Subject: powered walking exoskeleton for our hire fleet

Hello,

We hire out walking aids to clinics and private users, and we service and repair the fleet ourselves. Many of our clients have weak legs but can still walk. For them we need a powered hip and knee exoskeleton, worn over everyday clothes and ordinary shoes, on the level and on stairs. We would take 100 sets a year.

Each hip and knee needs 10.5 N m continuously, 34 N m at peak, and a swing speed of 360°/s. Sitting and walking take 95° of hip flexion, 15° of hip extension and 100° of knee flexion. The hip must also move 20° outward and 10° inward. The knee must never be pushed more than 3° past straight.

Our clients measure 370 to 430 mm from hip to knee and 350 to 400 mm across the hips. The set should weigh less than 10 kg and be no wider than 650 mm with the legs parallel. Nothing may stand more than 90 mm behind the back, because people sit down in it.

One charge should give two hours of walking at 70 W on average. Our chargers are for 25.2 V lithium-ion packs, which must change without tools. We need IP22. Wearer and helper must each be able to cut the drive power at once, and the legs must still move afterwards.

A technician with hand tools should change a failed drive within an hour, from a small store of spares. We aim at €9,000 a set, one-off costs included.

We understand that you have sheet-metal, welding, machining, printing, sewing and electronics assembly in house, and suppliers for castings, mouldings, gears, springs, heat treatment and coating.

Kind regards,
Fleet manager

# The design

## Standing up sets the loads

When the wearer rises, hip and knee extend together and their torques add on the thigh. The thigh cuff's centre lies 291 mm below the hip axis at a 385 mm thigh, and 256 mm at the shortest setting, 350 mm. There it pushes with (34 + 34) / 0.256 = 266 N.

The leg hangs from a waist frame 160 mm above the hip axis, so each side of that frame takes 34 + 266 × 0.16 = 77 N m. On the shin, two cuffs 198 mm apart take 34 / 0.198 = 172 N each.

## Where the frame ends and where the power sits

| Question | Chosen | Weighed against it | Why that loses |
|---|---|---|---|
| Lower end | Shin shell, with a small sensor pod on the shoe | Ankle joints and foot plates | They would carry the set's weight to the ground, but add two joints, mass at the foot and a fit for every shoe |
| Drives | One at each joint | Motors on the back with ropes | On an 82 mm drum a rope pulls 34 / 0.041 = 830 N, and its length must follow each thigh setting |
| Reduction, 17:1 | Stepped planets | Single planetary stage | With a 12-tooth sun the ring needs 192 teeth: 115 mm at module 0.6 |
| Power off | Free joints | Brake | A knee that locks on a stair throws the wearer |
| Shells and cases | Sintered nylon | Injection moulding | If a shin-shell mould costs €20,000, each shell carries €200 in the first year, and left and right need a mould each |

## One drive, used four times

Motor, gearing, bearings and driver board are the same in hips and knees. This keeps the store small and makes 400 gear sets a year. The ratio is 1 + 48/12 × 80/20 = 17. The bought frameless motor gives 0.7 N m rated and 2.2 N m peak. I allow 93% efficiency and 0.5 N m of seal drag.

| Axis | Needed | Motor and gearing give | Bearings and structure |
|---|---|---|---|
| Hip | 10.5 / 34 N m | 10.6 / 34.3 N m | Cuff force tilts the output bearing with 266 × 0.101 = 27 N m |
| Knee | 10.5 / 34 N m | 10.6 / 34.3 N m | Housing tongue at an estimated 130 MPa, to be tested |
| Side hinge | Free | No drive | Bushes at 36 MPa |
| Thigh length | Set by hand | No drive | At least 90 mm of overlap |

A crossed roller bearing, 50 × 61 × 5 mm, takes the tilt in one row and leaves the drum short. Two encoder chips on the driver board read rotor and output, so the joints need no homing.

A 5 mm hardened pin in an arc slot ends each drive's travel. The knee's slot ends 2° past straight. A 100 N m blow on the pin puts 100 / (2 × 0.037) = 1.35 kN on each of the two dowels that key the cap to the housing.

## Carrying the legs from the waist

An 8 mm pin above each hip drum lets the leg swing sideways. The waist links are 16 × 2 mm steel tube with a section modulus of 275 mm³: 77,000 / 275 = 280 MPa. A 6061 aluminium tube of this size would be at its yield.

Each link has four places in the rail. They set 342 to 420 mm between the hip pads, in steps of 26 mm.

The back plate's two uprights lead the torque up to the shoulder straps. With the hips alone at their peak and the thighs at their shortest, their roots see about 121 MPa. With the knees added it is 169 MPa, so the plate is 7075.

## A thigh that changes length

A 25.8 × 11.8 mm bar slides in a 30 × 16 × 2 mm tube from 350 to 450 mm. Its flat section keys it, and two set screws lock it.

The cuff sits 104 mm beside the bar and twists it. At full length this is 68 / 0.356 × 0.104 = 20 N m, with 100 mm of bar exposed. The bar's pocket is therefore 5 mm deep where it can leave the tube, and 7 mm only below that.

The exposed bar sees an estimated 200 MPa. In 7075-T6 that leaves 500 / 200 = 2.5 against yield, where 6061-T6 would leave 1.4. Fatigue is still to be worked out at the lock groove, whose top 30 mm lies bare at full length. Its length marks are printed into the anodising, because milled ones would notch it.

## Pieces and how they are made

| Pieces | Material | Process | What it asks of the shape |
|---|---|---|---|
| Drive housings, hip and knee levers, forks, saddles | 6061-T6 | Milled | Rounded inside corners |
| Upper struts | 7075-T6 | Milled, marks printed | Rounded inside corners |
| Carriers, bearing caps | 7075-T6 | Turned, milled | Seats on one axis |
| Shin brackets | 7075-T6 | Milled | Flat profile |
| Sun, planet pinions, planet wheels | 16MnCr5 | Hobbed, case-hardened, ground | Wheel and pinion made apart and bonded; a hob could not run out beside the wheel |
| Ring gear | 42CrMo4 | Turned, broached | Teeth open at both ends |
| Waist links | 42CrMo4 | Bent tube, jig-drilled | One 50 mm bend radius |
| Lower struts, width rail | 6061-T6 | Sawn, jig-drilled; the rail's back and slits also milled | Starts from a stock section |
| Back plate | 7075-T6 | Laser-cut | Small holes drilled afterwards |
| Shells, thigh bands, cases, trims | PA12 | Sintered | Openings for loose powder |
| Straps; pads and liners | Fabric; foam | Cut flat | Flat outlines |

Motors, bearings, buckles, connectors, switches, battery and screws are bought.

## Power, stopping and cables

The 7S pack has 7 × 3.6 = 25.2 V nominal and charges to 29.4 V. Six cells are full at 25.2 V, so the buyer must confirm which the chargers suit. The charge lasts 151 Wh / 70 W = 2.2 h. The pack slides in from above and latches. The boards stand beside it, which keeps the back unit flat.

At rated torque a swing of 360°/s takes an estimated 21.7 V, and seven cells at 3 V give only 21 V. The main board therefore calls for a fresh pack, with a light on the chest, before the drivers get less than 21.7 V.

Two latching mushroom buttons, one on the chest and one on the back unit, lie in one hard-wired loop. Either one drops both the relay and the transistor switch. The main board stays on; the drivers lose their supply, so the joints turn freely.

With its button the chest controller stands 34 + 18 = 52 mm deep. A sunk key would be flatter, but pressed on its edge it would pass its switch point by only an estimated 0.4 mm. A guard as high as the button's head keeps knocks off it.

One cable runs from the back to each hip, and one from hip to knee. Each carries supply and data, with one keyed plug at each drive. Bows above the cable wraps give slack for the hip, and a loop behind the thigh cuff feeds a longer thigh. A thin lead goes on to the shoe pod.

## Building and repairing it

The gearing goes into the housing first and the rotor is meshed in view. Stator, end shield, board and cover follow. Legs, waist frame, back unit and harness are then joined.

- **Hip drive:** take off the rear cover, which holds the plugs in, and unplug two cables. Then remove the trim, four strut screws, the clip and the hinge pin.
- **Knee drive:** take off the rear cover and unplug two leads, then undo two M6 screws at the tube and one at the shin bracket.
- **Driver board:** it lies behind a cover with four screws.

## Check against the brief

| Target | Verdict |
|---|---|
| 34 N m peak, 10.5 N m continuous | Peak: not shown. The 34.3 N m, up to an estimated 160°/s, assumes 93% efficiency, and the least that will do is (34 + 0.5) / (2.2 × 17) = 92.2%. If the gearing measures less, the motor must grow. The structure is to be tested. Continuous: missed under long loads. The motor's rating gives 10.6 N m, but the driver eases off to keep the housing under an estimated 48 °C |
| 360°/s | Missed if the wearer walks on after the call for a fresh pack, else to be tested. At rated torque it needs an estimated 21.7 V, which is 21.7 / 7 = 3.1 V a cell. The cure is a winding with fewer turns, and drivers that give more than the present 15 A, or the peak torque falls |
| Hip 95° / 15° | Met: 108° / 21° |
| Knee 100° | Met at the drive: 112°. With the shin shell set highest, the thigh band meets the soft calf strap from about 100°. That leaves no margin, so this setting must come down |
| Knee at most 3° past straight | Met without load: 2°. The third degree is 0.6 mm at the pin; play and bending in a blow are to be worked out |
| Hip 20° out, 10° in | Met: 25° and 15°. For full inward swing the other leg must first move aside |
| Thigh 370–430 mm, hips 350–400 mm | Met: 350–450 and 342–420 mm |
| Under 10 kg | Met on estimate, about 8.5 kg; to be weighed |
| 650 mm wide | Met: 580 mm over the strut collars at the widest setting |
| 90 mm behind the back | Met: 78 mm, pad to latch bridge |
| Two hours at 70 W | To be tested. The whole charge lasts 2.2 h by calculation. Two hours take 140 Wh, so the call for a fresh pack must not come before 140 / 151 = 93% is used. Ageing soon takes the other 7%, so the pack needs more capacity |
| 25.2 V pack, changed without tools | Change met: it slides in and latches. Charger match open |
| IP22 | To be tested |
| Two stops, legs free afterwards | Met in layout, with a latching button on the chest and one on the back. Whether a hurried hand presses the chest's inside its guard is to be tested |
| Drive changed in an hour, few spares | Time to be tested; the drives' insides are common, but housings and levers differ |
| €9,000 | Not costed; quotes must settle it. The common drive, mould-free nylon parts and stock tube serve it |
| Over clothes and ordinary shoes, on stairs | To be tested on wearers; each cuff strap lets out by 80 mm |

Other weak spots:

- The wearer carries the set's weight, because nothing reaches the ground. Ask the buyer whether weak legs can bear it.
- After a stop the drives give weak legs no support, also on a stair.
- At peak torque the shin cuffs' tips spring by an estimated 23 to 29 mm, so their walls must be thickened.
- The output bearing's tilt rating and the side-hinge bushes need confirming.
- The drive housing may reach an estimated 48 °C, so a foam pad covers its inner face. The bare rim needs a guard too: ten minutes' touch can burn.

## What comes next

The model that follows has neither of these yet. Both points hold up its release.

1. Give the knees, not the hips, damping that works only without power and only against bending: a loaded leg then sinks slowly, while a stepping leg still swings forward and straightens. How strongly it can brake before a foot catches in mid-step is to be worked out and tested.
2. Ask the buyer how long 10.5 N m must last. Without a limit, the drives need a longer motor or more cooling surface, and grow wider and heavier.

design.py (build123d, millimetres) builds the pieces and their assembly, and ends with product, the parts list, where each made piece names the folder of its shop programs. Its other words: bodies: what moves as one, the first standing still; joins: how the copies of a body hold; joints: a tree, each at 0 in the pose drawn; stops: copies that meet at the end of a range; couples: gears, screws, belts and cables; followers: pushed along until they touch; springs: their two ends; cables: drawn only; order: each copy with the way it comes from, and how far; show: about six seconds of the product at work; stands: false if it is held, hung or bolted down; mounted: what a wall, door or bench holds; yearly: how many are made in a year; spec: the ratings, loads, sizes and flows of such a product; drives: what moves each axis. Part 1 of 4:

FILE: design.py
import math
from functools import cache

from build123d import *


# ---- Skeleton. The wearer's left is +x; side 1 is left, side -1 right.
HIP_HEIGHT = 858
HINGE_X, HINGE_UP = 207, 55
THIGH, THIGH_RANGE = 385, (350, 450)
SIDE_RANGE, HIP_RANGE, KNEE_RANGE = (-15, 25), (-21, 108), (-2, 112)
SIDES = (1, -1)
SIDE_POSE, HIP_POSE, KNEE_POSE = {1: 1.5, -1: -4}, {1: 14, -1: 28}, {1: 8, -1: 58}

# ---- Fits and threads
PRESS, SEAT, K5, SLIP, GLUE, PRINT_GAP, LEAD = 0.02, 0.01, 0.005, 0.05, 0.05, 0.3, 0.5
PITCH = {2.5: 0.45, 3: 0.5, 4: 0.7, 5: 0.8, 6: 1, 12: 1.5, 16: 1}
CLEAR = {2.5: 2.9, 3: 3.4, 4: 4.5, 5: 5.5, 6: 6.6}
SUNK_HEAD = 2.24

# ---- Drive, the same in hips and knees. z runs outward along the axis from the face toward the wearer.
DRUM_D = 82
COVER_WALL, COVER_BORE, COVER_END = 1.5, 79.3, 16.3
WINDOWS, WINDOW_W, WINDOW_Z = 12, 4, 8.5
# The sockets point down at the hips and rearward at the knees, one toward the middle of the link's swing
SOCKET_ANGLES, SOCKET_R, SOCKET_W, SOCKET_T, SOCKET_MOUTH, SOCKET_PADS_R = (45, -45), (16.5, 30), 15, 5.2, 7, 18.5
PLUG_Z, PLUG_T, PLUG_SHOULDER, PLUG_NECK, PLUG_END, NOTCH_PLAY, NOTCH_FROM = 12.4, 8, (33, 38.7), 11, 68, 0.4, 13.2
FUSE_D, FUSE_L, FUSE_WIRE, FUSE_ENDS, FUSE_ROOM, POD_PLUG_END = 2.8, 7.1, 0.65, (36, 48.5), (39, 51), 60
COVER_PAD_D, COVER_PAD_T = 80, 4
HOUSING_Z = (16.5, 51)
COVER_SCREWS, COVER_PCD, CAP_SCREWS, CAP_PCD = 4, 74, 6, 73
# The inside of the drives, from here to the output lever
SHIELD_D, ROOM_D, BOARD_ROOM_D, CHIP_ROOM_D, WEB_Z, WIRE_HOLE, WIRE_R = 79.2, 66.6, 65, 64, (12.5, 14.5), 8, 27
WIRE_SLOT, WIRE_CORNER, SHIELD_NECK, SHIELD_LUG = 14, 3.2, (71.2, 7.3), 8
BOARD_T, DRIVER_D, DRIVER_Z, EAR_R, EAR_D, EARS = 1.6, 62, 8.5, 27.5, 7, 3
# The motor's connector is an MR30: its pins, its body and its plug's end along the board's x
MOTOR_PINS_X, MOTOR_PITCH, MOTOR_SOCKET_X, MOTOR_SOCKET_W, MOTOR_PLUG_END, PHASE_D = -28, 3.5, (-23.8, -14.8), 11.5, -7, 1.6
GAP_PAD_X, GAP_PAD_W, WIRE_BEND, SOCKET_PINS, POWER_HOLE = (-23, -13), 34, 5, (-4.6, 0.4), 1.9
STATOR_D, STATOR_BORE, STACK_Z, WINDING = 69, 45, (19, 29), (48, 65, 3.5)
SHIELD_END = STACK_Z[0] - 0.3
ROTOR_D, HUB_D, HUB_Z, HUB_ENDS, COLLAR_D = 44, 36, (20.5, 26.3), (10, 32.8), 12.5
HUB_HOLES, HUB_HOLE_D, HUB_HOLE_R = 6, 8, 11.5
# The rotor's bearings have C3 clearance, as in any motor, and sit on k5 journals
BALL_BORE, BALL_D, BALL_W, BALL_SPLIT, BALL_Z = 10, 19, 5, 12.9, (14.5, 27)
BOSS_D, LIP_D, WAVE_T = 23, 16.5, 0.5
MODULE, BACKLASH, SHIFT = 0.6, 0.04, 0.35
SUN_TEETH, WHEEL_TEETH, PINION_TEETH, RING_TEETH, PLANETS = 12, 48, 20, 80, 3
ORBIT = MODULE * (SUN_TEETH + WHEEL_TEETH) / 2
RATIO = 1 + WHEEL_TEETH / SUN_TEETH * RING_TEETH / PINION_TEETH
SUN_Z, PILOT_D, STEM_D, STEM_Z, SUN_BORE = (HUB_ENDS[1], 37.8), 6, 5.5, (21, 25.8), 3
WHEEL_Z, PINION_Z, PINION_HUB, HUB_FLAT = (33.3, 37.3), (33.1, 44.9), 10, 4.5
PIN_D, PIN_L, CAGE_D, CAGE_L = 4, 26, 7, 10
PIN_TIGHT, PIN_FREE, PIN_LOOSE, KEY_SLOT, RACE_D = PIN_D - PRESS, PIN_D + PRESS, PIN_D + SLIP, 5, CAGE_D + SEAT
WHEEL_HOLES, WHEEL_HOLE_D, WHEEL_HOLE_R, TIMING_D = 6, 5, 9.2, 2
RING_Z, RING_D, RING_TIP_D, RING_SEAT, RING_EAR, RING_FLANGE, RING_FLANGE_Z, NIP = (37.8, 44.8), 57, 47, 78.5, 8, (57.6, 60.8), 43.5, 0.15
# Two dowels key ring gear and cap to the housing. They are not opposite, so both go on one way only; a 100 N m blow on the stop puts 1.4 kN on each.
DOWEL_R, DOWEL_ANGLES, DOWEL_L, DOWEL_IN, DOWEL_EAR = 37, (8.5, 171.5), 20, 7, 10
PLATE_D, PLATE_Z, POST_D, POST_R = 46.4, (30, 33), 6.6, 18.7
CARRIER_Z, FLANGE_D, CARRIER_POCKET, CARRIER_FLOOR = 45, 53, (8, 24), 51
ROLLER_BORE, ROLLER_D, ROLLER_SPLIT, ROLLER_Z = 50, 61, 54.6, (46.5, 51.5)
CAP_END, CAP_BORE, CAP_COLLAR, CAP_RELIEF = 53.5, 53.3, (58, 55), (55, 51.8)
SEAL_CORD, SEAL_GROOVE, SEAL_Z, SEAL_LEAD, COVER_SEAL, COVER_GROOVE = 1, 54.7, (52.9, 54.2), (0.5, 30), 68, (1.5, 0.8)
ROD_D, ROD_L, MAGNET_D, MAGNET_Z, HOLDER_D, HOLDER_SLEEVE, HUB_RECESS = 2.5, 40, 6, (10.7, 13.2), 7, (4.5, 18.5), (8, 14.3)
# The rotor's ring has a pole for each of the motor's, so its sensor reads the electrical angle: 51 mT, with 5 mT from the output magnet.
# On the axis the ten poles cancel: the joint's sensor gets 60 mT from its own magnet and under 0.1 mT from the ring.
RING_MAGNET, RING_SENSOR_R = (24, 2), 13.5
STOP_R, STOP_ANGLE, STOP_D, STOP_L, STOP_HOLE, STOP_SLOT, OVERRUN = 34.8, 90, 5, 12, 7.6, (5.3, 4.7), 1
# The pin's slots run on beyond the ranges, but not where a knee straightens: there the pin meets at the range's end
STOP_PLAY = math.degrees((STOP_SLOT[0] - STOP_D) / 2 / STOP_R)
HIP_SLOT, KNEE_SLOT = (HIP_RANGE[0] - OVERRUN, HIP_RANGE[1] + OVERRUN), (KNEE_RANGE[0] + STOP_PLAY, KNEE_RANGE[1] + OVERRUN)
OUTPUT_SCREWS, OUTPUT_PCD = 6, 32
LEVER_D, LEVER_Z, LEVER_BORE, LEVER_RECESS = 80, (54, 61), 20, (62, 55.5)
# The carrier's face stands back, so that the lever nips the bearing's inner ring before its screws draw it down onto that face
CARRIER_FACE = LEVER_Z[0] - NIP
TRIM_D, TRIM_SCREWS, TRIM_R, TRIM_SEAT, HIP_TRIM_T, KNEE_CAP_T, KNEE_CAP_WALL = 76, 3, 29, 1.5, 3, 6, 1.8

# ---- Side hinge
KNUCKLE_Z, KNUCKLE_W, KNUCKLE_T = 32, 30, 18
HORN_Y, HORN_Z, HORN_FLOOR, HORN_CORNER = (4, 20), (-13, 16.5), 11, 5
HINGE_PIN, BUSH_D, BUSH_L, BUSH_FLANGE, CLIP_GROOVE = 8, 10, 9, (15, 1), (6, 0.75)
FORK_T, FORK_GAP, FORK_W, FORK_AXIS, FORK_BOSS, FORK_SOCKET = 22, 32.2, 46, 22, 54, 32
FORK_BRIDGE, FORK_CORNER, STOP_WEB_T, STOP_WEB_Y = (26.5, 33.5), 3.2, 6, 19

# ---- Thigh, in the hip drive's frame: y up, x to the rear on the left leg
# The struts' depth, their lock
STRUT_Z, BAR_W, BAR_T, BAR_Y = 52, 25.8, 11.8, (-256, -43)
TAIL_W, TAIL_END, TAIL_Z = 36, -66, 46
# The cuff lies beside the bar and twists it, so its screws stand near the walls of the lever's socket
BAR_SCREWS = [(side * 8, y) for side in SIDES for y in (-48, -60)]
# Its pocket is deep only where it never leaves the tube. A step: its upper end and its depth
BAR_POCKETS, BAR_POCKET_END = ((-72, 5), (-180, 7)), -250
TUBE_W, TUBE_T, TUBE_WALL, TUBE_TOP = 30, 16, 2, -101
TONGUE_Z, TONGUE_Y, TONGUE_SCREWS, TONGUE_BLEND, TONGUE_ROOT, BUTTRESS_Z = 44, (47, 93), (55, 86), 12, 3, 28
SLEEVE_Y, SLEEVE_WALL, SLEEVE_BACK, LOCK_SCREWS, GROOVE = (-203, -167), 1.6, 5, (-173, -185), (5.1, 2)
COLLAR_Y, COLLAR_H, COLLAR_TAB, WRAP_W, WRAP_T, CABLE_D, CABLE_Z = -248, 10, 76, 25, 1.5, 6, 38
CUFF_Y, CUFF_R, CUFF_OUT, CUFF_TILT, BAND_W, BAND_T, BAND_ARC, THIGH_BUCKLE = -310, 70, 15, 16, 40, 4, (-77, 137), 115
# The band reacts hip and knee together, 234 N at their peak. A row: the angle from the outside toward the front, and its thickness there
BAND_ROWS, SADDLE_RISE = ((BAND_ARC[0], 5), (-60, 6.5), (-38, 9.5), (-14, 13), (14, 16), (40, 15.5), (60, 13.5), (75, 11.5), (90, 8.5), (105, 6), (BAND_ARC[1], BAND_T)), 10
# Its cross grooves and slots, by angle and depth
BAND_GROOVES, GROOVE_SIZE = ((40, 0.5), (48, 0.5), (56, 0.5), (64, 0.5), (73, 2.5), (84, 2.5)), (26, 4)
SADDLE_Y, SADDLE_W, SADDLE_CHANNEL, SADDLE_WALL, SADDLE_FLOOR, SADDLE_BOSS, SADDLE_TAP = (-337, -293), 40, TUBE_W + 0.2, 2.5, 3, 12, 10.5
BAND_SCREWS, BAND_GRIP, BAND_TAP, BAND_WASHER = ((-14, 0), (14, 0)), 10.5, 10, (5.3, 15, 1.2)
LINER_T, PAD_RISE, RIVET_D, RIVET_GRIP, STRAP_REACH = 5, 3, 3, 6, 14

# ---- Shin, in the knee drive's frame. A row of the shell: y, the z of its middle, its radius over the nominal wall.
SHELL_ROWS = ((-92, -58, 63), (-116, -58, 63), (-140, -58, 63), (-165, -56, 61), (-190, -53, 58), (-215, -49, 54),
              (-240, -45, 49), (-265, -42, 45), (-290, -39, 42), (-312, -39, 42), (-335, -39, 42))
SHELL_T, SHELL_ARC, SHIN_BUCKLE = 3.5, (-46, 170), 148
# Its outside is oval. The wall is thickest where the cuffs' arms leave the spine, row by row, and thinnest at their tips and at the rear edge
SHELL_ROOT_ANGLE, SHELL_ROOT_T, SHELL_TIP_T = 45, (7, 6.5, 5.5, 4, 3.5, 3.5, 3.5, 6, 5.5, 5, 4), 3
SHIN_CUFFS = ((-114, *SHELL_ROWS[1][1:]), SHELL_ROWS[-2])
SHELL_WINDOW = ((-150, -135), (-95, -146), (-23, -172), (-23, -258), (-150, -292))
# A hollow spine down its outer side takes the knee's torque to the ankle cuff. A row: y, the x of its front and rear, the z of its top
SPINE_ROWS, SPINE_WALL, SPINE_HOLLOW_END = ((-92, -39, 24, 25), (-150, -39, 24, 25), (-318, -13, 14, 2)), 2.5, -255
# Slots in its boss add to the bracket's: its rim is set from 321 to 339 below the knee
SHELL_BOSS_T, SHELL_BOSS_Y, SHELL_SCREWS, SHELL_SLOT, NUT_BAR_W, NUT_BAR_T = 8, (-157, -82), (-91, -114, -137), (-11.5, 2), 12, 6
SHELL_CORNER, SHELL_PANEL, SHELL_PANEL_T = ((30, -92), (54, -108)), ((-36, -8), (-331, -307)), 1.2
FOOT_X, FOOT_Y, FOOT_Z, FOOT_LIP = (-39, -19), (-102, -74), 40, 6
BRACKET_T, BRACKET_Z, BRACKET_END, BRACKET_SLOTS = 10, (4, 26), -150, ((-91, 17), (-115, 15), (-137, 10))
POD_L, POD_W, POD_SPLIT, POD_H, POD_EDGE, POD_AT, POD_TILT, FOOT_TURN = 62, 46, 7, 18, 7, (-62, -404, 2), 40, 26

# ---- Harness. Heights count from the hip axis.
WEB, WIDE_WEB, WEB_T, FOAM_T = 25, 38, 1.5, 8
WAIST_R, WAIST_FLAT, WAIST_SIDE, WAIST_FRONT, BELT_Z = 97, 60, 38, -112, 150
WAIST_PAD_W, WAIST_PAD_Z, WAIST_GAP = 66, 161, 10
STIFFENER_T, STIFFENER_W, STIFFENER_Z, STIFFENER_FROM = 2, 62, 141, 30
CHEST_Y, CHEST_Z, CHEST_X, SHOULDER_LEAN, BRACE_LEAN = -112, 432, 92, 13, 16
SHOULDER_RISE, SHOULDER_TURN, SHOULDER_R, SHOULDER_PAD_W, SHOULDER_TAIL = 20, (50, 60), 80, 62, 78
# The controller is as deep as its stop button needs, which reaches 20 behind the cover
CONTROLLER_L, CONTROLLER_W, CONTROLLER_SPLIT, CONTROLLER_H, CONTROLLER_EDGE, CONTROLLER_AT, CLAM_WALL = 118, 72, 7, 34, 6, 47, 2
# The button's guard: bore and outside, height, and its gaps' width and foot
GUARD_D, GUARD_H, GUARD_GAP, STOP_LEADS = (42, 48), 18, (26, 6), ((-3, 0), (3, 0))
LIGHT_X, LIGHT_D, LIGHT_L = -40, 3, 24
SIDE_KEY_ANGLE, SIDE_KEY_PINS, SIDE_KEY_Z, SIDE_KEY_NOTCH = 8, 26, 4, (6, 2)
LOOP_RIB_D, LOOP_RIB_H = 2, 0.5

# ---- Back frame and back unit: x to the wearer's right, y up, z rearward from the back plate
BACK_T, BACK_FOOT_W, BACK_FOOT_Y, UPRIGHT_W, LUG_D, EYE_D = 12, 92, (133, 171), (18, 11), 12, 17
BACK_FOOT_HOLES, BACK_FOOT_HOLE_D = [(x, 145) for x in (-25.5, 0, 25.5)], 13
# The back shell: its corners on the right, its skin, its ribs and its screws
BACK_SHELL, BACK_SHELL_R, BACK_SKIN, BACK_SHELL_SCREWS = ((58, 200), (100, 396)), 18, 1.6, ((33, 215), (62, 345))
BACK_RIBS, BACK_RIB_PITCH, BACK_RIB, BACK_PAD_OVER = 6, 32.5, (2, 11.5), 3
BACK_FACE = WAIST_FRONT + 2 * WAIST_R + WAIST_SIDE + FOAM_T + STIFFENER_T + BACK_T
RAIL, RAIL_L, RAIL_Y, RAIL_BORE_END, RAIL_TAP, RAIL_POCKET, SLIT = 22, 274, 160, 48, 10.5, (76, 15, 7.5), 2
CLAMP_L, CLAMP_TOP, CLAMP_ROOT, PINCH_SCREWS, PINCH_Z, SLIT_FROM, SLIT_END_D = 28, 28, 5, (116, 130), 23, 106, 6
RAIL_SCREWS, BELT_RIVET_Y, BELT_PLATE, BELT_PLATE_T = (-38, -13, 13, 38), 140, (116, 26), 1.5
# Each link has four places in the rail, which give 342 to 420 between the hip pads
LINK_D, LINK_WALL, LINK_R, LINK_BOW, LINK_START, LINK_LAST = 16, 2, 50, 22, 50, 36
LINK_BORE, LINK_HOLE_D, LINK_HOLE_END, LINK_STEP, LINK_PLACES = LINK_D + 0.1, 6.1, 12, 13, 4
CASE_W, CASE_H, CASE_D, CASE_Y, CASE_R, CASE_WALL = 220, 170, 47, 270, 16, 2
CASE_SCREWS, CASE_BOSS, LID_SCREWS = (108, 150), 3, (202, 152)
BATTERY, BLADE, BLADES_X, BLADE_BLOCK, BLADE_EARS_X = (76, 146, 44), (1.5, 8), (-12, 8), (36, 8, 12), (-25, 21)
BAY_FLOOR = CASE_H / 2 + 3 - BATTERY[1]
CARD_W, CARD_H, CARD_X, CARD_Y, CARD_Z, CARD_HOLES = 58, 120, 74, 10, 9, (50, 112)
BACK_GLANDS, GLAND_L = ((-1, -60, 15), (1, -60, 15), (1, -60, 34)), 22
# The brake resistor is a TO-247: its screw, and its window in the case's floor
RESISTOR_AT, RESISTOR_WINDOW, RESISTOR_DROP = (-60, 18), (18, 30), 7
# Its thermal cut-out is a TO-220 on the same upright
CUT_OUT_AT, CUT_OUT_WINDOW, CUT_OUT_RISE, CUT_OUT_TAB = (-65, 31), (14, 32), 10, 1.3
STOP_BUTTON, ROCKER = (-1, 45, 31), (1, 45, 31)


def sin(degrees):
    return math.sin(math.radians(degrees))


def cos(degrees):
    return math.cos(math.radians(degrees))


def polar(radius, angle):
    return radius * cos(angle), radius * sin(angle)


def circle_of(radius, count, start=0):
    return [polar(radius, start + 360 / count * k) for k in range(count)]


def grid_of(width, height):
    return [(i * width / 2, j * height / 2) for i in (-1, 1) for j in (-1, 1)]


def frame(origin, x, z):
    return Location(Plane(origin, x_dir=x, z_dir=z))


# The waist link drops forward in one slanted plane, from the rail to the fork.
LINK_RUN = (BACK_FACE + RAIL / 2, RAIL_Y - HINGE_UP - FORK_AXIS)
LINK_SLOPE = math.degrees(math.atan2(LINK_RUN[1], LINK_RUN[0]))
LINK_REACH = math.hypot(*LINK_RUN) - (FORK_BOSS - FORK_SOCKET)
LINK_MIDDLE = (LINK_REACH - LINK_LAST - LINK_R * (1 + 2 * sin(LINK_BOW))) / cos(LINK_BOW)
LINK_FIRST = HINGE_X - LINK_START - LINK_R * (2 * cos(LINK_BOW) - 1) + LINK_MIDDLE * sin(LINK_BOW)
RAIL_HOLES = [LINK_START + LINK_HOLE_END + LINK_STEP * k for k in range(LINK_PLACES)]
BELT_RIVETS, BELT_GRIP = [(x, BELT_RIVET_Y) for x in RAIL_SCREWS], BACK_T + STIFFENER_T + BELT_PLATE_T
FORK_SCREW = FORK_BOSS - LINK_HOLE_END

# Straps, pads and liners: (width, thickness, path, radius of the end corners).
# A path is straight lengths and (angle, inner radius) bends; a negative bend wraps round the wearer, a positive one turns away.
STIFFENER_R = WAIST_R + FOAM_T
BELT_R = STIFFENER_R + STIFFENER_T
BUCKLE_REACH = {WEB: 17, WIDE_WEB: 21}
SHOULDER_SLOPE = ((BACK_FACE - CHEST_Y) / 2 - SHOULDER_TURN[1] * (1 - cos(SHOULDER_TURN[0])) - SHOULDER_R * cos(SHOULDER_TURN[0])) / sin(SHOULDER_TURN[0])
SHOULDER_TOP = 2 * SHOULDER_TURN[0] - 180
STRAP_TAIL, STRAP_GRIP, STRAP_SPARE = 26, 4, 110
# A strap turns back round a buckle's bar or a printed eye's, or is only doubled
BAR_R, EYE_R, HEM_R, PLY_GAP, FOLD_ANGLE, FOLD_EASE = 1.9, 2.7, 1.5, 0.2, 30, 4
PLIES, STITCHED, HEM_HOLE = 2 * WEB_T + PLY_GAP, 1.5 * WEB, 16
ADJUSTER_AT, ADJUSTER_BARS, KEEPER_AT, BRACE_KNEE, BRACE_BEND, BRACE_RUN = 50, (40, 53), 84, 100, (-8, 60), 196
ANCHOR_ARC, ANCHOR_RIVETS = (-68, -36), ((42, 12), (42, -12), (62, -12))


def fold(radius):
    """The steps by which a strap turns back and comes to lie on itself."""
    slope = ((radius + WEB_T) * (1 + cos(FOLD_ANGLE)) - FOLD_EASE * (1 - cos(FOLD_ANGLE)) - PLIES) / sin(FOLD_ANGLE)
    return (180 + FOLD_ANGLE, radius), slope, (-FOLD_ANGLE, FOLD_EASE)


def fold_reach(radius):
    return (radius + WEB_T + FOLD_EASE) * sin(FOLD_ANGLE) + fold(radius)[1] * cos(FOLD_ANGLE)


def back_over(radius, length):
    """The bend of a second ply that runs back over a first one."""
    outer = radius + WEB_T + PLY_GAP
    return round(math.degrees(length / outer)), outer


def cuff_strap(radius):
    """From its tail, over the buckle's rivet, under its cam, round the leg, through the cuff's eye, and back on itself with hook-and-loop tape."""
    return WEB, WEB_T, (STRAP_TAIL, (-25, 4), 6.2, (25, 4), STRAP_REACH - STRAP_GRIP, (-180, radius + PAD_RISE), STRAP_REACH,
                        *fold(EYE_R), STRAP_REACH - fold_reach(EYE_R), back_over(radius + PAD_RISE, STRAP_SPARE)), 0


def cuff_liner(radius, width, arc):
    return width, LINER_T, ((arc[0] - arc[1] + 24, radius - LINER_T),), 0


# The tails that waist, chest and brace straps are set by, from the bar that they are reeved round.
# A brace's ends on the stitched doubling. The controller is glued to the strap and moves away from the adjuster with it,
# so the tail fills its upper loop only until the brace is let out by about 65; beyond that the adjuster alone holds the tail.
WAIST_FIRST, BRACE_FIRST = WAIST_FLAT - BUCKLE_REACH[WIDE_WEB], BRACE_KNEE - ADJUSTER_BARS[1]
TAILS = {"waist strap": (*fold(BAR_R), WAIST_FIRST - fold_reach(BAR_R), back_over(BELT_R, 62)),
         "chest strap": (*fold(BAR_R), 52),
         "brace strap": (*fold(BAR_R), BRACE_FIRST - fold_reach(BAR_R), (-BRACE_BEND[0], BRACE_BEND[1] + WEB_T + PLY_GAP), 140, (-25, 4), 2, (25, 4), 22)}
SHOE_SLOPE, SHOE_SIDE, SHOE_SHIFT = 36, 40, (WEB_T + PLY_GAP) / sin(60)
SHOE_SOLE = POD_W - 2 * POD_EDGE + 2 * (POD_EDGE * sin(60) + SHOE_SLOPE * cos(60) + 30 * (1 - cos(30)) - 25)
RIBBONS = {
    "waist pad": (WAIST_PAD_W, FOAM_T, (WAIST_FLAT - WAIST_GAP, (-90, WAIST_R), WAIST_SIDE, (-90, WAIST_R), 2 * WAIST_FLAT,
                                        (-90, WAIST_R), WAIST_SIDE, (-90, WAIST_R), WAIST_FLAT - WAIST_GAP), 20),
    "waist stiffener": (STIFFENER_W, STIFFENER_T, ((STIFFENER_FROM - 90, STIFFENER_R), WAIST_SIDE, (-90, STIFFENER_R), 2 * WAIST_FLAT,
                                                   (-90, STIFFENER_R), WAIST_SIDE, (STIFFENER_FROM - 90, STIFFENER_R)), 0),
    "waist strap": (WIDE_WEB, WEB_T, (*TAILS["waist strap"][::-1], WAIST_FIRST, (-90, BELT_R), WAIST_SIDE, (-90, BELT_R)), 0),
    "shoulder strap": (WEB, WEB_T, (SHOULDER_RISE, (-SHOULDER_TURN[0], SHOULDER_TURN[1]), SHOULDER_SLOPE, (SHOULDER_TOP, SHOULDER_R),
                                    SHOULDER_SLOPE, (-SHOULDER_TURN[0], SHOULDER_TURN[1]), SHOULDER_TAIL, *fold(HEM_R), STITCHED), 0),
    "shoulder pad": (SHOULDER_PAD_W, FOAM_T, (SHOULDER_SLOPE, (SHOULDER_TOP, SHOULDER_R - FOAM_T), SHOULDER_SLOPE), 26),
    "adjuster tab": (WEB, WEB_T, (ADJUSTER_BARS[0], *fold(BAR_R), ADJUSTER_BARS[0] - fold_reach(BAR_R)), 0),
    "brace strap": (WEB, WEB_T, (*TAILS["brace strap"][::-1], BRACE_FIRST, BRACE_BEND, BRACE_RUN, *fold(EYE_R), STITCHED), 0),
    "chest strap": (WEB, WEB_T, (*TAILS["chest strap"][::-1], CHEST_X + WEB / 2 + 2 - BUCKLE_REACH[WEB]), 0),
    "thigh strap": cuff_strap(CUFF_R),
    "calf strap": cuff_strap(SHIN_CUFFS[0][2]),
    "ankle strap": cuff_strap(SHIN_CUFFS[1][2]),
    "thigh liner": cuff_liner(CUFF_R - BAND_T, BAND_W + 6, BAND_ARC),
    "calf liner": cuff_liner(SHIN_CUFFS[0][2] - SHELL_T, 26, SHELL_ARC),
    "ankle liner": cuff_liner(SHIN_CUFFS[1][2] - SHELL_T, 36, SHELL_ARC),
    "cable wrap": (WRAP_W, WRAP_T, (TUBE_W / 2 - TUBE_WALL - 0.3, (-90, TUBE_WALL), 14, (-90, 10), TUBE_W - 20, (-90, 10), 14,
                                    (-90, TUBE_WALL), TUBE_W / 2 - TUBE_WALL - 0.3), 0),
    # Down one side of the shoe, under the sole, over the pod, and 80 over its own start
    "shoe strap": (WEB, WEB_T, (SHOE_SLOPE - 6, (-30, 30), SHOE_SIDE, (-90, 25), SHOE_SOLE, (-90, 25), SHOE_SIDE, (-30, 30), SHOE_SLOPE, (-60, POD_EDGE),
                                POD_W - 2 * POD_EDGE + SHOE_SHIFT, (-60, POD_EDGE), SHOE_SLOPE - SHOE_SHIFT * cos(60), (-30, 30 + WEB_T + PLY_GAP), SHOE_SIDE - 5), 0),
}
# Holes in them: (the step's place in the path, mm or degrees along it, mm across it, diameter)
RIBBON_HOLES = {
    "shoulder strap": [(6, SHOULDER_TAIL - HEM_HOLE, 0, 5.1), (10, HEM_HOLE - fold_reach(HEM_R), 0, 5.1)],
    "waist stiffener": [*[(3, WAIST_FLAT + x, RAIL_Y - STIFFENER_Z, 11) for x in RAIL_SCREWS], *[(3, WAIST_FLAT + x, y - STIFFENER_Z, 4.1) for x, y in BELT_RIVETS],
                        *[(step, along, BELT_Z + y - STIFFENER_Z, RIVET_D + 0.1) for a, y in ANCHOR_RIVETS for step, along in ((0, a - STIFFENER_FROM), (6, 90 - a))]],
    "waist strap": [(len(TAILS["waist strap"]) + 1, a, y, RIVET_D + 0.1) for a, y in sorted({(a, k * y) for a, y in ANCHOR_RIVETS for k in SIDES})],
}


def bend(angle, radius, thickness):
    centre = Pos(0, 0, radius + thickness if angle > 0 else -radius)
    return centre * Rot(0, -angle, 0) * centre.inverse()


def stations(name):
    """The frame on a ribbon's inner face at the start of each step of its path, and at its end."""
    places = [Location()]
    for step in RIBBONS[name][2]:
        places.append(places[-1] * (bend(*step, RIBBONS[name][1]) if isinstance(step, tuple) else Pos(step, 0, 0)))
    return places


def reeved(name):
    """Where a strap with a tail starts, seen from the bar that it is reeved round."""
    return stations(name)[len(TAILS[name])].inverse()


# ---- Where things stand
FRONT = frame((0, 0, HIP_HEIGHT), (1, 0, 0), (0, -1, 0))
BACK = frame((0, BACK_FACE, HIP_HEIGHT), (-1, 0, 0), (0, 1, 0))
CASE = BACK * Pos(0, CASE_Y, 0)
HINGE = {s: frame((s * HINGE_X, 0, HIP_HEIGHT + HINGE_UP), (0, s, 0), (s, 0, 0)) for s in SIDES}
FORK = {s: frame(HINGE[s].position, (0, 1, 0), (1, 0, 0)) for s in SIDES}
HIP = {s: HINGE[s] * Rot(-SIDE_POSE[s], 0, 0) * Pos(0, -HINGE_UP, -KNUCKLE_Z) for s in SIDES}
LEG = {s: HIP[s] * Rot(0, 0, -s * HIP_POSE[s]) for s in SIDES}
KNEE = {s: LEG[s] * Pos(0, -THIGH, STRUT_Z - TONGUE_Z) for s in SIDES}
SHIN = {s: KNEE[s] * Rot(0, 0, s * KNEE_POSE[s]) for s in SIDES}
POD = {s: SHIN[s] * Pos(s * POD_AT[0], *POD_AT[1:]) * Rot(0, s * FOOT_TURN, 0) * Rot(0, 0, s * POD_TILT) * frame((0, 0, 0), (s, 0, 0), (0, 1, 0)) for s in SIDES}
CUFF = Pos(0, CUFF_Y, CUFF_OUT) * Rot(CUFF_TILT, 0, 0) * Pos(0, 0, -CUFF_R)
LINK = {s: BACK * Pos(-s * LINK_START, RAIL_Y, RAIL / 2) * Rot(90 - LINK_SLOPE, 0, 0) * Rot(0, 0, 180) for s in SIDES}
SHOULDER = {s: FRONT * Pos(s * CHEST_X, CHEST_Z, -CHEST_Y) * Rot(0, 0, 90 - s * SHOULDER_LEAN) * Pos(-WEB / 2, 0, 0) for s in SIDES}
BRACE = {s: FRONT * Pos(s * CHEST_X, CHEST_Z, WEB_T - CHEST_Y) * Rot(0, 0, s * BRACE_LEAN - 90) * Pos(-WEB / 2, 0, 0) for s in SIDES}
BELT = FRONT * Pos(0, BELT_Z, FOAM_T + STIFFENER_T - WAIST_FRONT)
CHEST = FRONT * Pos(0, CHEST_Z, WEB_T + PLIES - CHEST_Y)
WAIST_CORNER = FRONT * Pos(WAIST_FLAT, 0, -WAIST_FRONT - WAIST_R)
BRACE_STRAP = {s: BRACE[s] * Pos(ADJUSTER_BARS[1], 0, 0) * reeved("brace strap") for s in SIDES}
BRACE_LOWER = {s: BRACE_STRAP[s] * stations("brace strap")[len(TAILS["brace strap"]) + 2] for s in SIDES}
CONTROLLER = BRACE_LOWER[-1] * Pos(CONTROLLER_AT, 0, PLIES + PRINT_GAP)
STRAP_SCREWS = [SHOULDER[s] * stations("shoulder strap")[6] * Pos(RIBBON_HOLES["shoulder strap"][0][1], 0, 0) for s in SIDES]

# The four drives: left hip, right hip, left knee, right knee. Each has its housing's frame, its output's angle,
# and the angle at which cover and sockets are clocked.
DRIVES = [(HIP[s], -s * HIP_POSE[s], -90) for s in SIDES] + [(KNEE[s], s * KNEE_POSE[s], 90 - 90 * s) for s in SIDES]
HOUSINGS = [at for at, *_ in DRIVES]
REARS = [at * Rot(0, 0, clock) for at, _, clock in DRIVES]
OUTPUTS = [at * Rot(0, 0, turn) for at, turn, *_ in DRIVES]
CARRIERS = [at * Rot(0, 0, 90) for at in OUTPUTS]
ROTORS = [at * Rot(0, 0, 180 / SUN_TEETH + RATIO * (turn + 90)) for at, turn, *_ in DRIVES]
PLANET_PLACES = [at * Pos(x, y, 0) * Rot(0, 0, -RING_TEETH / PINION_TEETH * (turn + 90))
                 for at, (_, turn, *_) in zip(CARRIERS, DRIVES) for x, y in circle_of(ORBIT, PLANETS)]
DRIVERS = [at * Pos(0, 0, DRIVER_Z) * Rot(180, 0, 0) for at in REARS]
CARDS = [CASE * Pos(s * CARD_X, CARD_Y, CARD_Z) for s in (-1, 1)]


def on_case(side, y, z):
    return Pos(side * CASE_W / 2, y, z) * frame((0, 0, 0), (0, 1, 0), (side, 0, 0))


def on_cuff(angle, radius, side=1):
    """A frame on a cuff's rim, so many degrees from the outside toward the front: z points out, x on round the leg."""
    return frame((-side * radius * sin(angle), 0, radius * cos(angle)), (-side * cos(angle), 0, -sin(angle)), (-side * sin(angle), 0, cos(angle)))


# On the left the first socket of a drive takes the incoming cable, on the right the second; the knees' other sockets feed the pods
SOCKETS, POD_SOCKETS = [at * Rot(0, 0, a) for at in REARS for a in SOCKET_ANGLES], (5, 6)
GLANDS = [CASE * on_case(*spot) for spot in BACK_GLANDS]
# The six cuffs (thighs, calves, ankles): frame, side, outer radius, angle of the buckle, arc of the band
CUFFS = ([(LEG[s] * CUFF, s, CUFF_R, THIGH_BUCKLE, BAND_ARC) for s in SIDES]
         + [(SHIN[s] * Pos(0, y, z), s, r, SHIN_BUCKLE, SHELL_ARC) for y, z, r in SHIN_CUFFS for s in SIDES])
BUCKLES = [at * on_cuff(a, r + PAD_RISE, s) for at, s, r, a, _ in CUFFS]
LINERS = [at * on_cuff(arc[0] + 12, r - LINER_T - (BAND_T if r == CUFF_R else SHELL_T), s) for at, s, r, _, arc in CUFFS]
BUCKLE_RIVET, BUCKLE_PIVOT = -8, (6, 6)
BRACKETS = [SHIN[s] * frame((s * (FOOT_X[0] - BRACKET_T / 2) + BRACKET_T / 2, 0, 0), (0, 0, 1), (-1, 0, 0)) for s in SIDES]
BRACKET_SCREW = ((FOOT_Z + LEVER_Z[0]) / 2, sum(FOOT_Y) / 2)
WRAPS = [LEG[s] * Pos(0.3, COLLAR_Y + k * (COLLAR_H + WRAP_W + 1) / 2, STRUT_Z + TUBE_T / 2) for s in SIDES for k in (1, -1)]
CONTROLLER_SCREWS, POD_SCREWS = grid_of(70, 36), [(-20, 0), (14, 0)]
CONTROLLER_BOARD, POD_BOARD = (100, 62), (46, 34)
POD_BOARD_X = -3
# Where the leads meet the boards, in each board's own frame
POD_PLUG, CONTROLLER_PLUG, THERMISTOR_PLUG = (9, 9), (42, 0), (-6.5, -11)
POWER_PLUGS = {"battery": (14, -50), "left leg": (-16, -51), "right leg": (-6, -51), "resistor": (-22, 17), "main": (24, 3), "switch": (24, 22), "stop": (0, 54),
               "cut-out": (10, 54), "left bus": (-24, -1), "right bus": (-24, 6)}
MAIN_PLUGS, MAIN_FUSE = {"power": (-9, -48), "controller": (12, -48)}, (14, -30.5)
# The two halves of a case squeeze the boot's neck onto the lead, which takes a pull off the plug
BOOT_NECK, BOOT_SQUEEZE, BOOT_D, BOOT_L, LEAD_D = 6, 0.6, 8, 16, 3.5


# ---- Features that many pieces share
def rod(d, z0, z1, at=((0, 0),), mode=Mode.ADD):
    with Locations(*[(x, y, (z0 + z1) / 2) for x, y in at]):
        Cylinder(d / 2, abs(z1 - z0), mode=mode)


def hole(d, z0, z1, at=((0, 0),)):
    rod(d, z0, z1, at, Mode.SUBTRACT)


def block(x, y, z, mode=Mode.ADD):
    with Locations((sum(x) / 2, sum(y) / 2, sum(z) / 2)):
        Box(abs(x[1] - x[0]), abs(y[1] - y[0]), abs(z[1] - z[0]), mode=mode)


def both(width, middle=0):
    return middle - width / 2, middle + width / 2


def tapped(d, z, depth, at):
    """A blind thread from the face z; a negative depth goes down. The drill goes two pitches further."""
    hole(d, z, z + depth, at)
    hole(d - PITCH[d], z, z + depth + math.copysign(2 * PITCH[d], depth), at)


def sunk(d, z, depth, at):
    """A clearance hole from the face z, countersunk for an ISO 10642 head."""
    hole(CLEAR[d], z, z + depth, at)
    with Locations(*[Pos(x, y, z) * Rot(0 if depth > 0 else 180, 0, 0) for x, y in at]):
        Cone(SUNK_HEAD * d / 2, d / 2, (SUNK_HEAD - 1) * d / 2, align=(Align.CENTER, Align.CENTER, Align.MIN), mode=Mode.SUBTRACT)


def half_section(points):
    """The sketch of a turned piece from (diameter, z) corners; a third number chamfers that corner."""
    with BuildSketch(Plane.XZ) as sketch:
        Polygon(*[(d / 2, z) for d, z in chamfered(points)], align=None)
    return sketch.sketch


def chamfered(points):
    corners = []
    for k, (d, z, *size) in enumerate(points):
        if not size:
            corners.append((d, z))
            continue
        for other in (points[k - 1], points[(k + 1) % len(points)]):
            run = math.hypot((other[0] - d) / 2, other[1] - z)
            corners.append((d + (other[0] - d) * size[0] / run, z + (other[1] - z) * size[0] / run))
    return corners


def tooth_flank(teeth, root, tip, shift, thinner, count=3):
    """(radius, half the tooth's angle) up one flank of a 20 degree involute tooth."""
    pitch = MODULE * teeth / 2
    base = pitch * cos(20)
    roll = lambda r: math.tan(math.acos(base / r)) - math.acos(base / r)
    half = (MODULE * (math.pi / 2 + 2 * shift * sin(20) / cos(20)) - thinner) / (2 * pitch) + roll(pitch)
    start = max(root, base)
    return [(r, math.degrees(half - roll(r))) for r in (start + (tip - start) * k / (count - 1) for k in range(count))]


def gear_radii(teeth, shift):
    return MODULE * (teeth / 2 + shift - 1.25), MODULE * (teeth / 2 + shift + 1)


def gear_outline(teeth, root, tip, shift=0, thinner=BACKLASH):
    flank = tooth_flank(teeth, root, tip, shift, thinner)
    with BuildSketch() as sketch:
        with BuildLine():
            for k in range(teeth):
                a, b = 360 / teeth * k, 360 / teeth * (k + 1)
                ThreePointArc(*[polar(r, a - half) for r, half in flank])
                Line(polar(tip, a - flank[-1][1]), polar(tip, a + flank[-1][1]))
                ThreePointArc(*[polar(r, a + half) for r, half in flank[::-1]])
                radii = (flank[0][0], root) if flank[0][0] > root else (root,)
                Polyline(*[polar(r, a + flank[0][1]) for r in radii], *[polar(r, b - flank[0][1]) for r in radii[::-1]])
        make_face()
    return sketch.sketch


def stadium(length, width, z=0, x=0):
    with BuildSketch(Plane.XY.offset(z)) as sketch:
        with Locations((x, 0)):
            SlotOverall(length, width)
    return sketch.sketch


def rounded(width, height, radius, z=0, at=(0, 0)):
    with BuildSketch(Plane.XY.offset(z)) as sketch:
        with Locations(at):
            RectangleRounded(width, height, radius)
    return sketch.sketch


def mirrored(left):
    with BuildPart() as piece:
        mirror(left, Plane.YZ)
    return piece.part


# ---- Drive: the sections of its turned pieces
COVER_SECTION = [(0, 0), (DRUM_D, 0, 1), (DRUM_D, COVER_END), (COVER_BORE, COVER_END, 0.3), (COVER_BORE, COVER_WALL), (0, COVER_WALL)]
SHIELD_SECTION = [(LIP_D, DRIVER_Z), (BOARD_ROOM_D, DRIVER_Z), (BOARD_ROOM_D, COVER_WALL), (SHIELD_D, COVER_WALL, LEAD), (SHIELD_D, HOUSING_Z[0]),
                  (STATOR_D - SLIP, HOUSING_Z[0]), (STATOR_D - SLIP, SHIELD_END, 0.3), (BALL_D + PRESS, SHIELD_END, 0.3),
                  (BALL_D + PRESS, BALL_Z[0] - WAVE_T), (LIP_D, BALL_Z[0] - WAVE_T)]
# Spigot and flange both stand off, so that the cap's screws nip the bearing's outer ring on the ring gear. The seal's groove has both its walls.
CAP_SECTION = [(ROLLER_D, RING_Z[1] + NIP, LEAD), (RING_SEAT - SLIP, RING_Z[1] + NIP, LEAD), (RING_SEAT - SLIP, HOUSING_Z[1] + NIP), (DRUM_D, HOUSING_Z[1] + NIP),
               (DRUM_D, CAP_END, LEAD), (CAP_COLLAR[0], CAP_END), CAP_COLLAR, (CAP_BORE, CAP_COLLAR[1]), (CAP_BORE, SEAL_Z[1]), (SEAL_GROOVE, SEAL_Z[1]),
               (SEAL_GROOVE, SEAL_Z[0]), (CAP_BORE, SEAL_Z[0]), (CAP_BORE, CAP_RELIEF[1]), CAP_RELIEF, (CAP_RELIEF[0], ROLLER_Z[1]), (ROLLER_D, ROLLER_Z[1])]
RING_SECTION = [(RING_TIP_D, RING_Z[0]), (RING_SEAT - SLIP, RING_Z[0], LEAD), (RING_SEAT - SLIP, RING_Z[1]), (RING_FLANGE[1], RING_Z[1]),
                (RING_FLANGE[1], ROLLER_Z[0]), (RING_FLANGE[0], ROLLER_Z[0]), (RING_FLANGE[0], RING_Z[1]), (RING_TIP_D, RING_Z[1])]
CARRIER_SECTION = [(0, PLATE_Z[1]), (FLANGE_D, PLATE_Z[1]), (FLANGE_D, ROLLER_Z[0]), (ROLLER_BORE + SEAT, ROLLER_Z[0]),
                   (ROLLER_BORE + SEAT, CARRIER_FACE, LEAD), (0, CARRIER_FACE)]
PLATE_SECTION = [(BALL_D + PRESS, BALL_Z[1], 0.3), (BOSS_D, BALL_Z[1]), (BOSS_D, PLATE_Z[0]), (PLATE_D, PLATE_Z[0]), (PLATE_D, PLATE_Z[1]),
                 (LIP_D, PLATE_Z[1]), (LIP_D, BALL_Z[1] + BALL_W), (BALL_D + PRESS, BALL_Z[1] + BALL_W)]
HUB_SECTION = [(HUB_RECESS[0], HUB_ENDS[0]), (BALL_BORE + K5, HUB_ENDS[0], 0.3), (BALL_BORE + K5, BALL_Z[0] + BALL_W), (COLLAR_D, BALL_Z[0] + BALL_W),
               (COLLAR_D, HUB_Z[0]), (HUB_D - GLUE, HUB_Z[0]), (HUB_D - GLUE, HUB_Z[1], LEAD), (COLLAR_D, HUB_Z[1]), (COLLAR_D, BALL_Z[1]),
               (BALL_BORE + K5, BALL_Z[1]), (BALL_BORE + K5, HUB_ENDS[1], 0.3), (PILOT_D, HUB_ENDS[1], 0.3),
               (PILOT_D, STEM_Z[1]), (STEM_D, STEM_Z[1]), (STEM_D, HUB_RECESS[1]), HUB_RECESS]
ROD_Z = LEVER_Z[0] - ROD_L
HOLDER_SECTION = [(MAGNET_D + GLUE, MAGNET_Z[0]), (HOLDER_D, MAGNET_Z[0]), (HOLDER_D, ROD_Z), (HOLDER_SLEEVE[0], ROD_Z), (*HOLDER_SLEEVE, 0.3),
                  (ROD_D - PRESS, HOLDER_SLEEVE[1]), (ROD_D - PRESS, MAGNET_Z[1]), (MAGNET_D + GLUE, MAGNET_Z[1])]
SUN_TIP, WHEEL_TIP, PINION_TIP = (2 * gear_radii(*gear)[1] for gear in ((SUN_TEETH, SHIFT), (WHEEL_TEETH, -SHIFT), (PINION_TEETH, 0)))
PILOT_END = STEM_Z[1] + 0.7
SUN_SECTION = [(SUN_BORE, STEM_Z[0]), (STEM_D + PRESS, STEM_Z[0], 0.3), (STEM_D + PRESS, STEM_Z[1]), (PILOT_D - SEAT, PILOT_END), (PILOT_D - SEAT, SUN_Z[0]),
               (SUN_TIP, SUN_Z[0]), (SUN_TIP, SUN_Z[1], LEAD), (SUN_BORE, SUN_Z[1])]
PINION_SECTION = [(RACE_D, PINION_Z[0]), (PINION_HUB - GLUE, PINION_Z[0], 0.3), (PINION_HUB - GLUE, WHEEL_Z[1]), (PINION_TIP, WHEEL_Z[1]),
                  (PINION_TIP, PINION_Z[1]), (RACE_D, PINION_Z[1])]
RING_ROOT = MODULE * (RING_TEETH / 2 + 1.25)
COVER_TAP, CAP_TAP = 5, 7.3
NOTCH_W, NOTCH_Z, NOTCH_CORNER = SOCKET_W + NOTCH_PLAY, DRIVER_Z - NOTCH_PLAY / 2, 3
POSTS, PINS = circle_of(POST_R, PLANETS, 60), circle_of(ORBIT, PLANETS)
POST_TAP = 8
DOWELS, STOP_AT = [polar(DOWEL_R, a) for a in DOWEL_ANGLES], polar(STOP_R, STOP_ANGLE)
DOWEL_SLOTS = [((x - side * 0.3, y), (side * DRUM_D / 2, y)) for side, (x, y) in zip(SIDES, DOWELS)]

def make_rear_cover():
    with BuildPart() as piece:
        revolve(half_section(COVER_SECTION), Axis.Z)
        # Cooling windows, which bare the bright end shield
        with PolarLocations(DRUM_D / 2, WINDOWS):
            block(both(6), both(WINDOW_W), (WINDOW_Z, COVER_END), Mode.SUBTRACT)
        # The plugs' necks pass these notches, and their shoulders stay behind the skirt
        with Locations(*[Rot(0, 0, a) * Pos(DRUM_D / 2, 0) for a in SOCKET_ANGLES]):
            block(both(6), both(PLUG_NECK + NOTCH_PLAY), (NOTCH_Z, COVER_END), Mode.SUBTRACT)
        hole(CLEAR[2.5], 0, COVER_WALL, circle_of(COVER_PCD / 2, COVER_SCREWS))
    return piece.part


def make_cover_pad():
    """It keeps the warm metal and the screw heads off the wearer."""
    with BuildPart() as piece:
        with BuildSketch():
            Circle(COVER_PAD_D / 2)
            with PolarLocations(COVER_PCD / 2 + 3, COVER_SCREWS):
                SlotCenterToCenter(6, 7, mode=Mode.SUBTRACT)
        extrude(amount=-COVER_PAD_T)
    return piece.part


def between_ears(d, z, count, width, side=0):
    """All that lies outside a circle with ears; the two on the x axis may reach further to one side."""
    with BuildSketch(Plane.XY.offset(z)) as outline:
        Circle(DRUM_D)
        Circle(d / 2, mode=Mode.SUBTRACT)
        with PolarLocations(d / 2, count):
            Rectangle(DRUM_D - d + width, width, mode=Mode.SUBTRACT)
        if side:
            Rectangle(DRUM_D + width, side, align=(Align.CENTER, Align.MIN), mode=Mode.SUBTRACT)
        fillet([v for v in outline.vertices() if abs(math.hypot(v.X, v.Y) - d / 2) < 0.01], 4.2)
    return outline.sketch


def dowel_slots(width, z0, z1):
    """Open to the rim, which centres the piece: the dowels only clock it."""
    for (x, y), (mouth, _) in DOWEL_SLOTS:
        hole(width, z0, z1, [(x, y)])
        block((x, mouth), both(width, y), (z0, z1), Mode.SUBTRACT)


def make_end_shield():
    """It slides over the rear bearing, which the wave spring preloads. Its web takes the transistors' heat."""
    with BuildPart() as piece:
        revolve(half_section(SHIELD_SECTION), Axis.Z)
        # Room for transistors and encoder chips, between three ears that carry the driver board
        with BuildSketch(Plane.XY.offset(DRIVER_Z)) as room:
            Circle(CHIP_ROOM_D / 2)
            with PolarLocations(EAR_R + EAR_D, EARS):
                SlotCenterToCenter(2 * EAR_D, EAR_D, mode=Mode.SUBTRACT)
            fillet([v for v in room.vertices() if math.hypot(v.X, v.Y) > CHIP_ROOM_D / 2 - 0.1], 3.2)
        extrude(amount=WEB_Z[0] - DRIVER_Z, mode=Mode.SUBTRACT)
        # Room for the winding, round the bearing's boss
        with BuildSketch(Plane.XY.offset(WEB_Z[1])):
            Circle(ROOM_D / 2)
            Circle(BOSS_D / 2, mode=Mode.SUBTRACT)
        extrude(amount=SHIELD_END - WEB_Z[1], mode=Mode.SUBTRACT)
        # Groove for the cover's O-ring
        with BuildSketch(Plane.XY.offset(COVER_WALL)):
            Circle((COVER_SEAL + COVER_GROOVE[0]) / 2)
            Circle((COVER_SEAL - COVER_GROOVE[0]) / 2, mode=Mode.SUBTRACT)
        extrude(amount=COVER_GROOVE[1], mode=Mode.SUBTRACT)
        hole(2.5, DRIVER_Z, WEB_Z[1], circle_of(EAR_R, EARS))
        hole(CLEAR[2.5], COVER_WALL, HOUSING_Z[0], circle_of(COVER_PCD / 2, COVER_SCREWS))
        # The motor's plug passes here, on its leads
        extrude(rounded(WIRE_SLOT, WIRE_HOLE, WIRE_CORNER, WEB_Z[0], (0, WIRE_R)), WEB_Z[1] - WEB_Z[0], mode=Mode.SUBTRACT)
        # The rim is lightened between the screws
        extrude(between_ears(SHIELD_NECK[0], COVER_WALL, COVER_SCREWS, SHIELD_LUG), SHIELD_NECK[1] - COVER_WALL, dir=(0, 0, 1), mode=Mode.SUBTRACT)
        # Notches for the board's two sockets and their plugs
        with BuildSketch(Plane.XY.offset(NOTCH_Z)):
            with Locations(*[Rot(0, 0, a) * Pos(NOTCH_FROM, 0) for a in SOCKET_ANGLES]):
                RectangleRounded(SHIELD_D / 2, NOTCH_W, NOTCH_CORNER, align=(Align.MIN, Align.CENTER))
        extrude(amount=SHIELD_END - NOTCH_Z, mode=Mode.SUBTRACT)
    return piece.part


def housing_features():
    """Stator seat, room for the planet wheels, ring gear seat, the threads for cover and cap, and the dowels' holes."""
    revolve(half_section([(0, HOUSING_Z[0]), (STATOR_D + 2 * LEAD, HOUSING_Z[0]), (STATOR_D, HOUSING_Z[0] + LEAD), (STATOR_D, STACK_Z[1]), (ROOM_D, STACK_Z[1]),
                          (ROOM_D, RING_Z[0]), (RING_SEAT, RING_Z[0]), (RING_SEAT, HOUSING_Z[1] - LEAD), (RING_SEAT + 2 * LEAD, HOUSING_Z[1]), (0, HOUSING_Z[1])]),
            Axis.Z, mode=Mode.SUBTRACT)
    tapped(2.5, HOUSING_Z[0], COVER_TAP, circle_of(COVER_PCD / 2, COVER_SCREWS))
    tapped(3, RING_Z[0], -CAP_TAP, circle_of(CAP_PCD / 2, CAP_SCREWS))
    hole(PIN_TIGHT, RING_Z[0] - DOWEL_IN - 0.5, RING_Z[0], DOWELS)


KNUCKLE = frame((0, HINGE_UP, KNUCKLE_Z), (0, 0, -1), (1, 0, 0))


def horn_flank(angle, y, off=0):
    """A point of the flank that lies on the fork's web at one end of the side hinge's range, or so far off it."""
    return (math.copysign(1, angle) * (off - STOP_WEB_T / 2) - y * sin(angle)) / cos(angle), y


def make_hip_housing():
    with BuildPart() as piece:
        rod(DRUM_D, *HOUSING_Z)
        with BuildSketch(Plane.XY.offset(KNUCKLE_Z)) as lug:
            Circle(DRUM_D / 2)
            Rectangle(KNUCKLE_W, HINGE_UP + HORN_Y[1], align=(Align.CENTER, Align.MIN))
            fillet([v for v in lug.vertices() if 0 < v.Y < DRUM_D / 2], 5.5)
        extrude(amount=KNUCKLE_T / 2, both=True)
        # Two horns stop the side hinge on the fork's web, 20 from the pin
        block(both(KNUCKLE_W), [HINGE_UP + y for y in HORN_Y], [KNUCKLE_Z + z for z in HORN_Z])
        with BuildSketch(Plane(KNUCKLE)) as notch:
            Polygon(*[horn_flank(SIDE_RANGE[k], y) for k, y in ((1, HORN_FLOOR), (0, HORN_FLOOR), (0, HORN_Y[1] + 1), (1, HORN_Y[1] + 1))], align=None)
            fillet(notch.vertices().group_by(Axis.Y)[0], HORN_CORNER)
        extrude(amount=KNUCKLE_W, both=True, mode=Mode.SUBTRACT)
        with Locations(KNUCKLE):
            hole(BUSH_D, *both(KNUCKLE_W))
        housing_features()
    return piece.part


def make_knee_housing():
    """The tongue flares into the drum, and into a buttress that reaches down to the drum's thick wall: 130 MPa at the peak torque, 40 at the rated."""
    with BuildPart() as piece:
        rod(DRUM_D, *HOUSING_Z)
        with BuildSketch(Plane.XY.offset(BUTTRESS_Z)) as lug:
            Circle(DRUM_D / 2)
            Rectangle(BAR_W, TONGUE_Y[1], align=(Align.CENTER, Align.MIN))
            fillet([v for v in lug.vertices() if 0 < v.Y < DRUM_D / 2], TONGUE_BLEND)
            chamfer(lug.vertices().group_by(Axis.Y)[-1], 1)
        extrude(amount=TONGUE_Z + BAR_T / 2 - BUTTRESS_Z)
        with BuildSketch(Plane.YZ):
            with Locations((TONGUE_Y[0] - TONGUE_ROOT, TONGUE_Z - BAR_T / 2)):
                RectangleRounded(TONGUE_Y[1], TONGUE_Z, TONGUE_ROOT, align=(Align.MIN, Align.MAX))
        extrude(amount=TUBE_W / 2, both=True, mode=Mode.SUBTRACT)
        hole(CLEAR[6], *both(BAR_T, TONGUE_Z), [(0, y) for y in TONGUE_SCREWS])
        housing_features()
    return piece.part


def make_bearing_cap():
    with BuildPart() as piece:
        revolve(half_section(CAP_SECTION), Axis.Z)
        sunk(3, CAP_END, RING_Z[1] - CAP_END, circle_of(CAP_PCD / 2, CAP_SCREWS))
        # The stop pin has one place in every drive; the lever's slot gives each joint its range
        hole(STOP_D - PRESS, CAP_END - STOP_HOLE, CAP_END, [STOP_AT])
        dowel_slots(PIN_LOOSE, RING_Z[1], HOUSING_Z[1] + NIP)
    return piece.part


def make_ring_gear():
    with BuildPart() as piece:
        revolve(half_section(RING_SECTION), Axis.Z)
        # Six ears centre it in the housing; its flange backs the output bearing all round
        extrude(between_ears(RING_FLANGE[1], RING_Z[1], CAP_SCREWS, RING_EAR, DOWEL_EAR), RING_Z[0] - RING_Z[1], dir=(0, 0, 1), mode=Mode.SUBTRACT)
        extrude(between_ears(RING_D, RING_FLANGE_Z, CAP_SCREWS, RING_EAR, DOWEL_EAR), RING_Z[0] - RING_FLANGE_Z, dir=(0, 0, 1), mode=Mode.SUBTRACT)
        extrude(gear_outline(RING_TEETH, RING_TIP_D / 2 + 0.02, RING_ROOT, thinner=-BACKLASH), ROLLER_Z[0], mode=Mode.SUBTRACT)
        hole(CLEAR[3], *RING_Z, circle_of(CAP_PCD / 2, CAP_SCREWS))
        dowel_slots(PIN_FREE, *RING_Z)
    return piece.part


def make_carrier():
    with BuildPart() as piece:
        revolve(half_section(CARRIER_SECTION), Axis.Z)
        hole(FLANGE_D + 1, PLATE_Z[1], CARRIER_Z)
        hole(CARRIER_POCKET[1], CARRIER_Z, CARRIER_FLOOR)
        rod(CARRIER_POCKET[0], CARRIER_Z, CARRIER_FLOOR)
        rod(POST_D, PLATE_Z[1], CARRIER_Z, POSTS)
        tapped(3, PLATE_Z[1], POST_TAP, POSTS)
        hole(PIN_TIGHT, CARRIER_Z, LEVER_Z[0], PINS)
        hole(ROD_D - PRESS, CARRIER_Z, LEVER_Z[0])
        hole(4, CARRIER_Z, LEVER_Z[0], circle_of(OUTPUT_PCD / 2, OUTPUT_SCREWS, 30))
    return piece.part


def make_carrier_plate():
    with BuildPart() as piece:
        revolve(half_section(PLATE_SECTION), Axis.Z)
        sunk(3, PLATE_Z[0], PLATE_Z[1] - PLATE_Z[0], POSTS)
        hole(PIN_LOOSE, *PLATE_Z, PINS)
    return piece.part


def make_rotor_hub():
    with BuildPart() as piece:
        revolve(half_section(HUB_SECTION), Axis.Z)
        hole(HUB_HOLE_D, *HUB_Z, circle_of(HUB_HOLE_R, HUB_HOLES))
    return piece.part


def make_magnet_holder():
    """Pressed on the encoder rod; it pulls off for service."""
    with BuildPart() as piece:
        revolve(half_section(HOLDER_SECTION), Axis.Z)
    return piece.part


def make_sun_gear():
    """Its knurled tip is pressed into the rotor hub's web, between the bearings; under the front bearing a ground pilot only slides in.
    The encoder rod runs through it. Chamfers lead its teeth into mesh."""
    with BuildPart() as piece:
        revolve(half_section(SUN_SECTION), Axis.Z)
        extrude(gear_outline(SUN_TEETH, *gear_radii(SUN_TEETH, SHIFT), SHIFT), SUN_Z[1], mode=Mode.INTERSECT)
    return piece.part


def make_planet_pinion():
    with BuildPart() as piece:
        revolve(half_section(PINION_SECTION), Axis.Z)
        extrude(gear_outline(PINION_TEETH, *gear_radii(PINION_TEETH, 0)), PINION_Z[1], mode=Mode.INTERSECT)
        # The flat is square to a tooth, and backs up the bond to the wheel
        block((HUB_FLAT - GLUE / 2, PINION_HUB), both(PINION_HUB), (PINION_Z[0], WHEEL_Z[1]), Mode.SUBTRACT)
    return piece.part


TIMING_HOLE, *LIGHT_HOLES = circle_of(WHEEL_HOLE_R, WHEEL_HOLES)
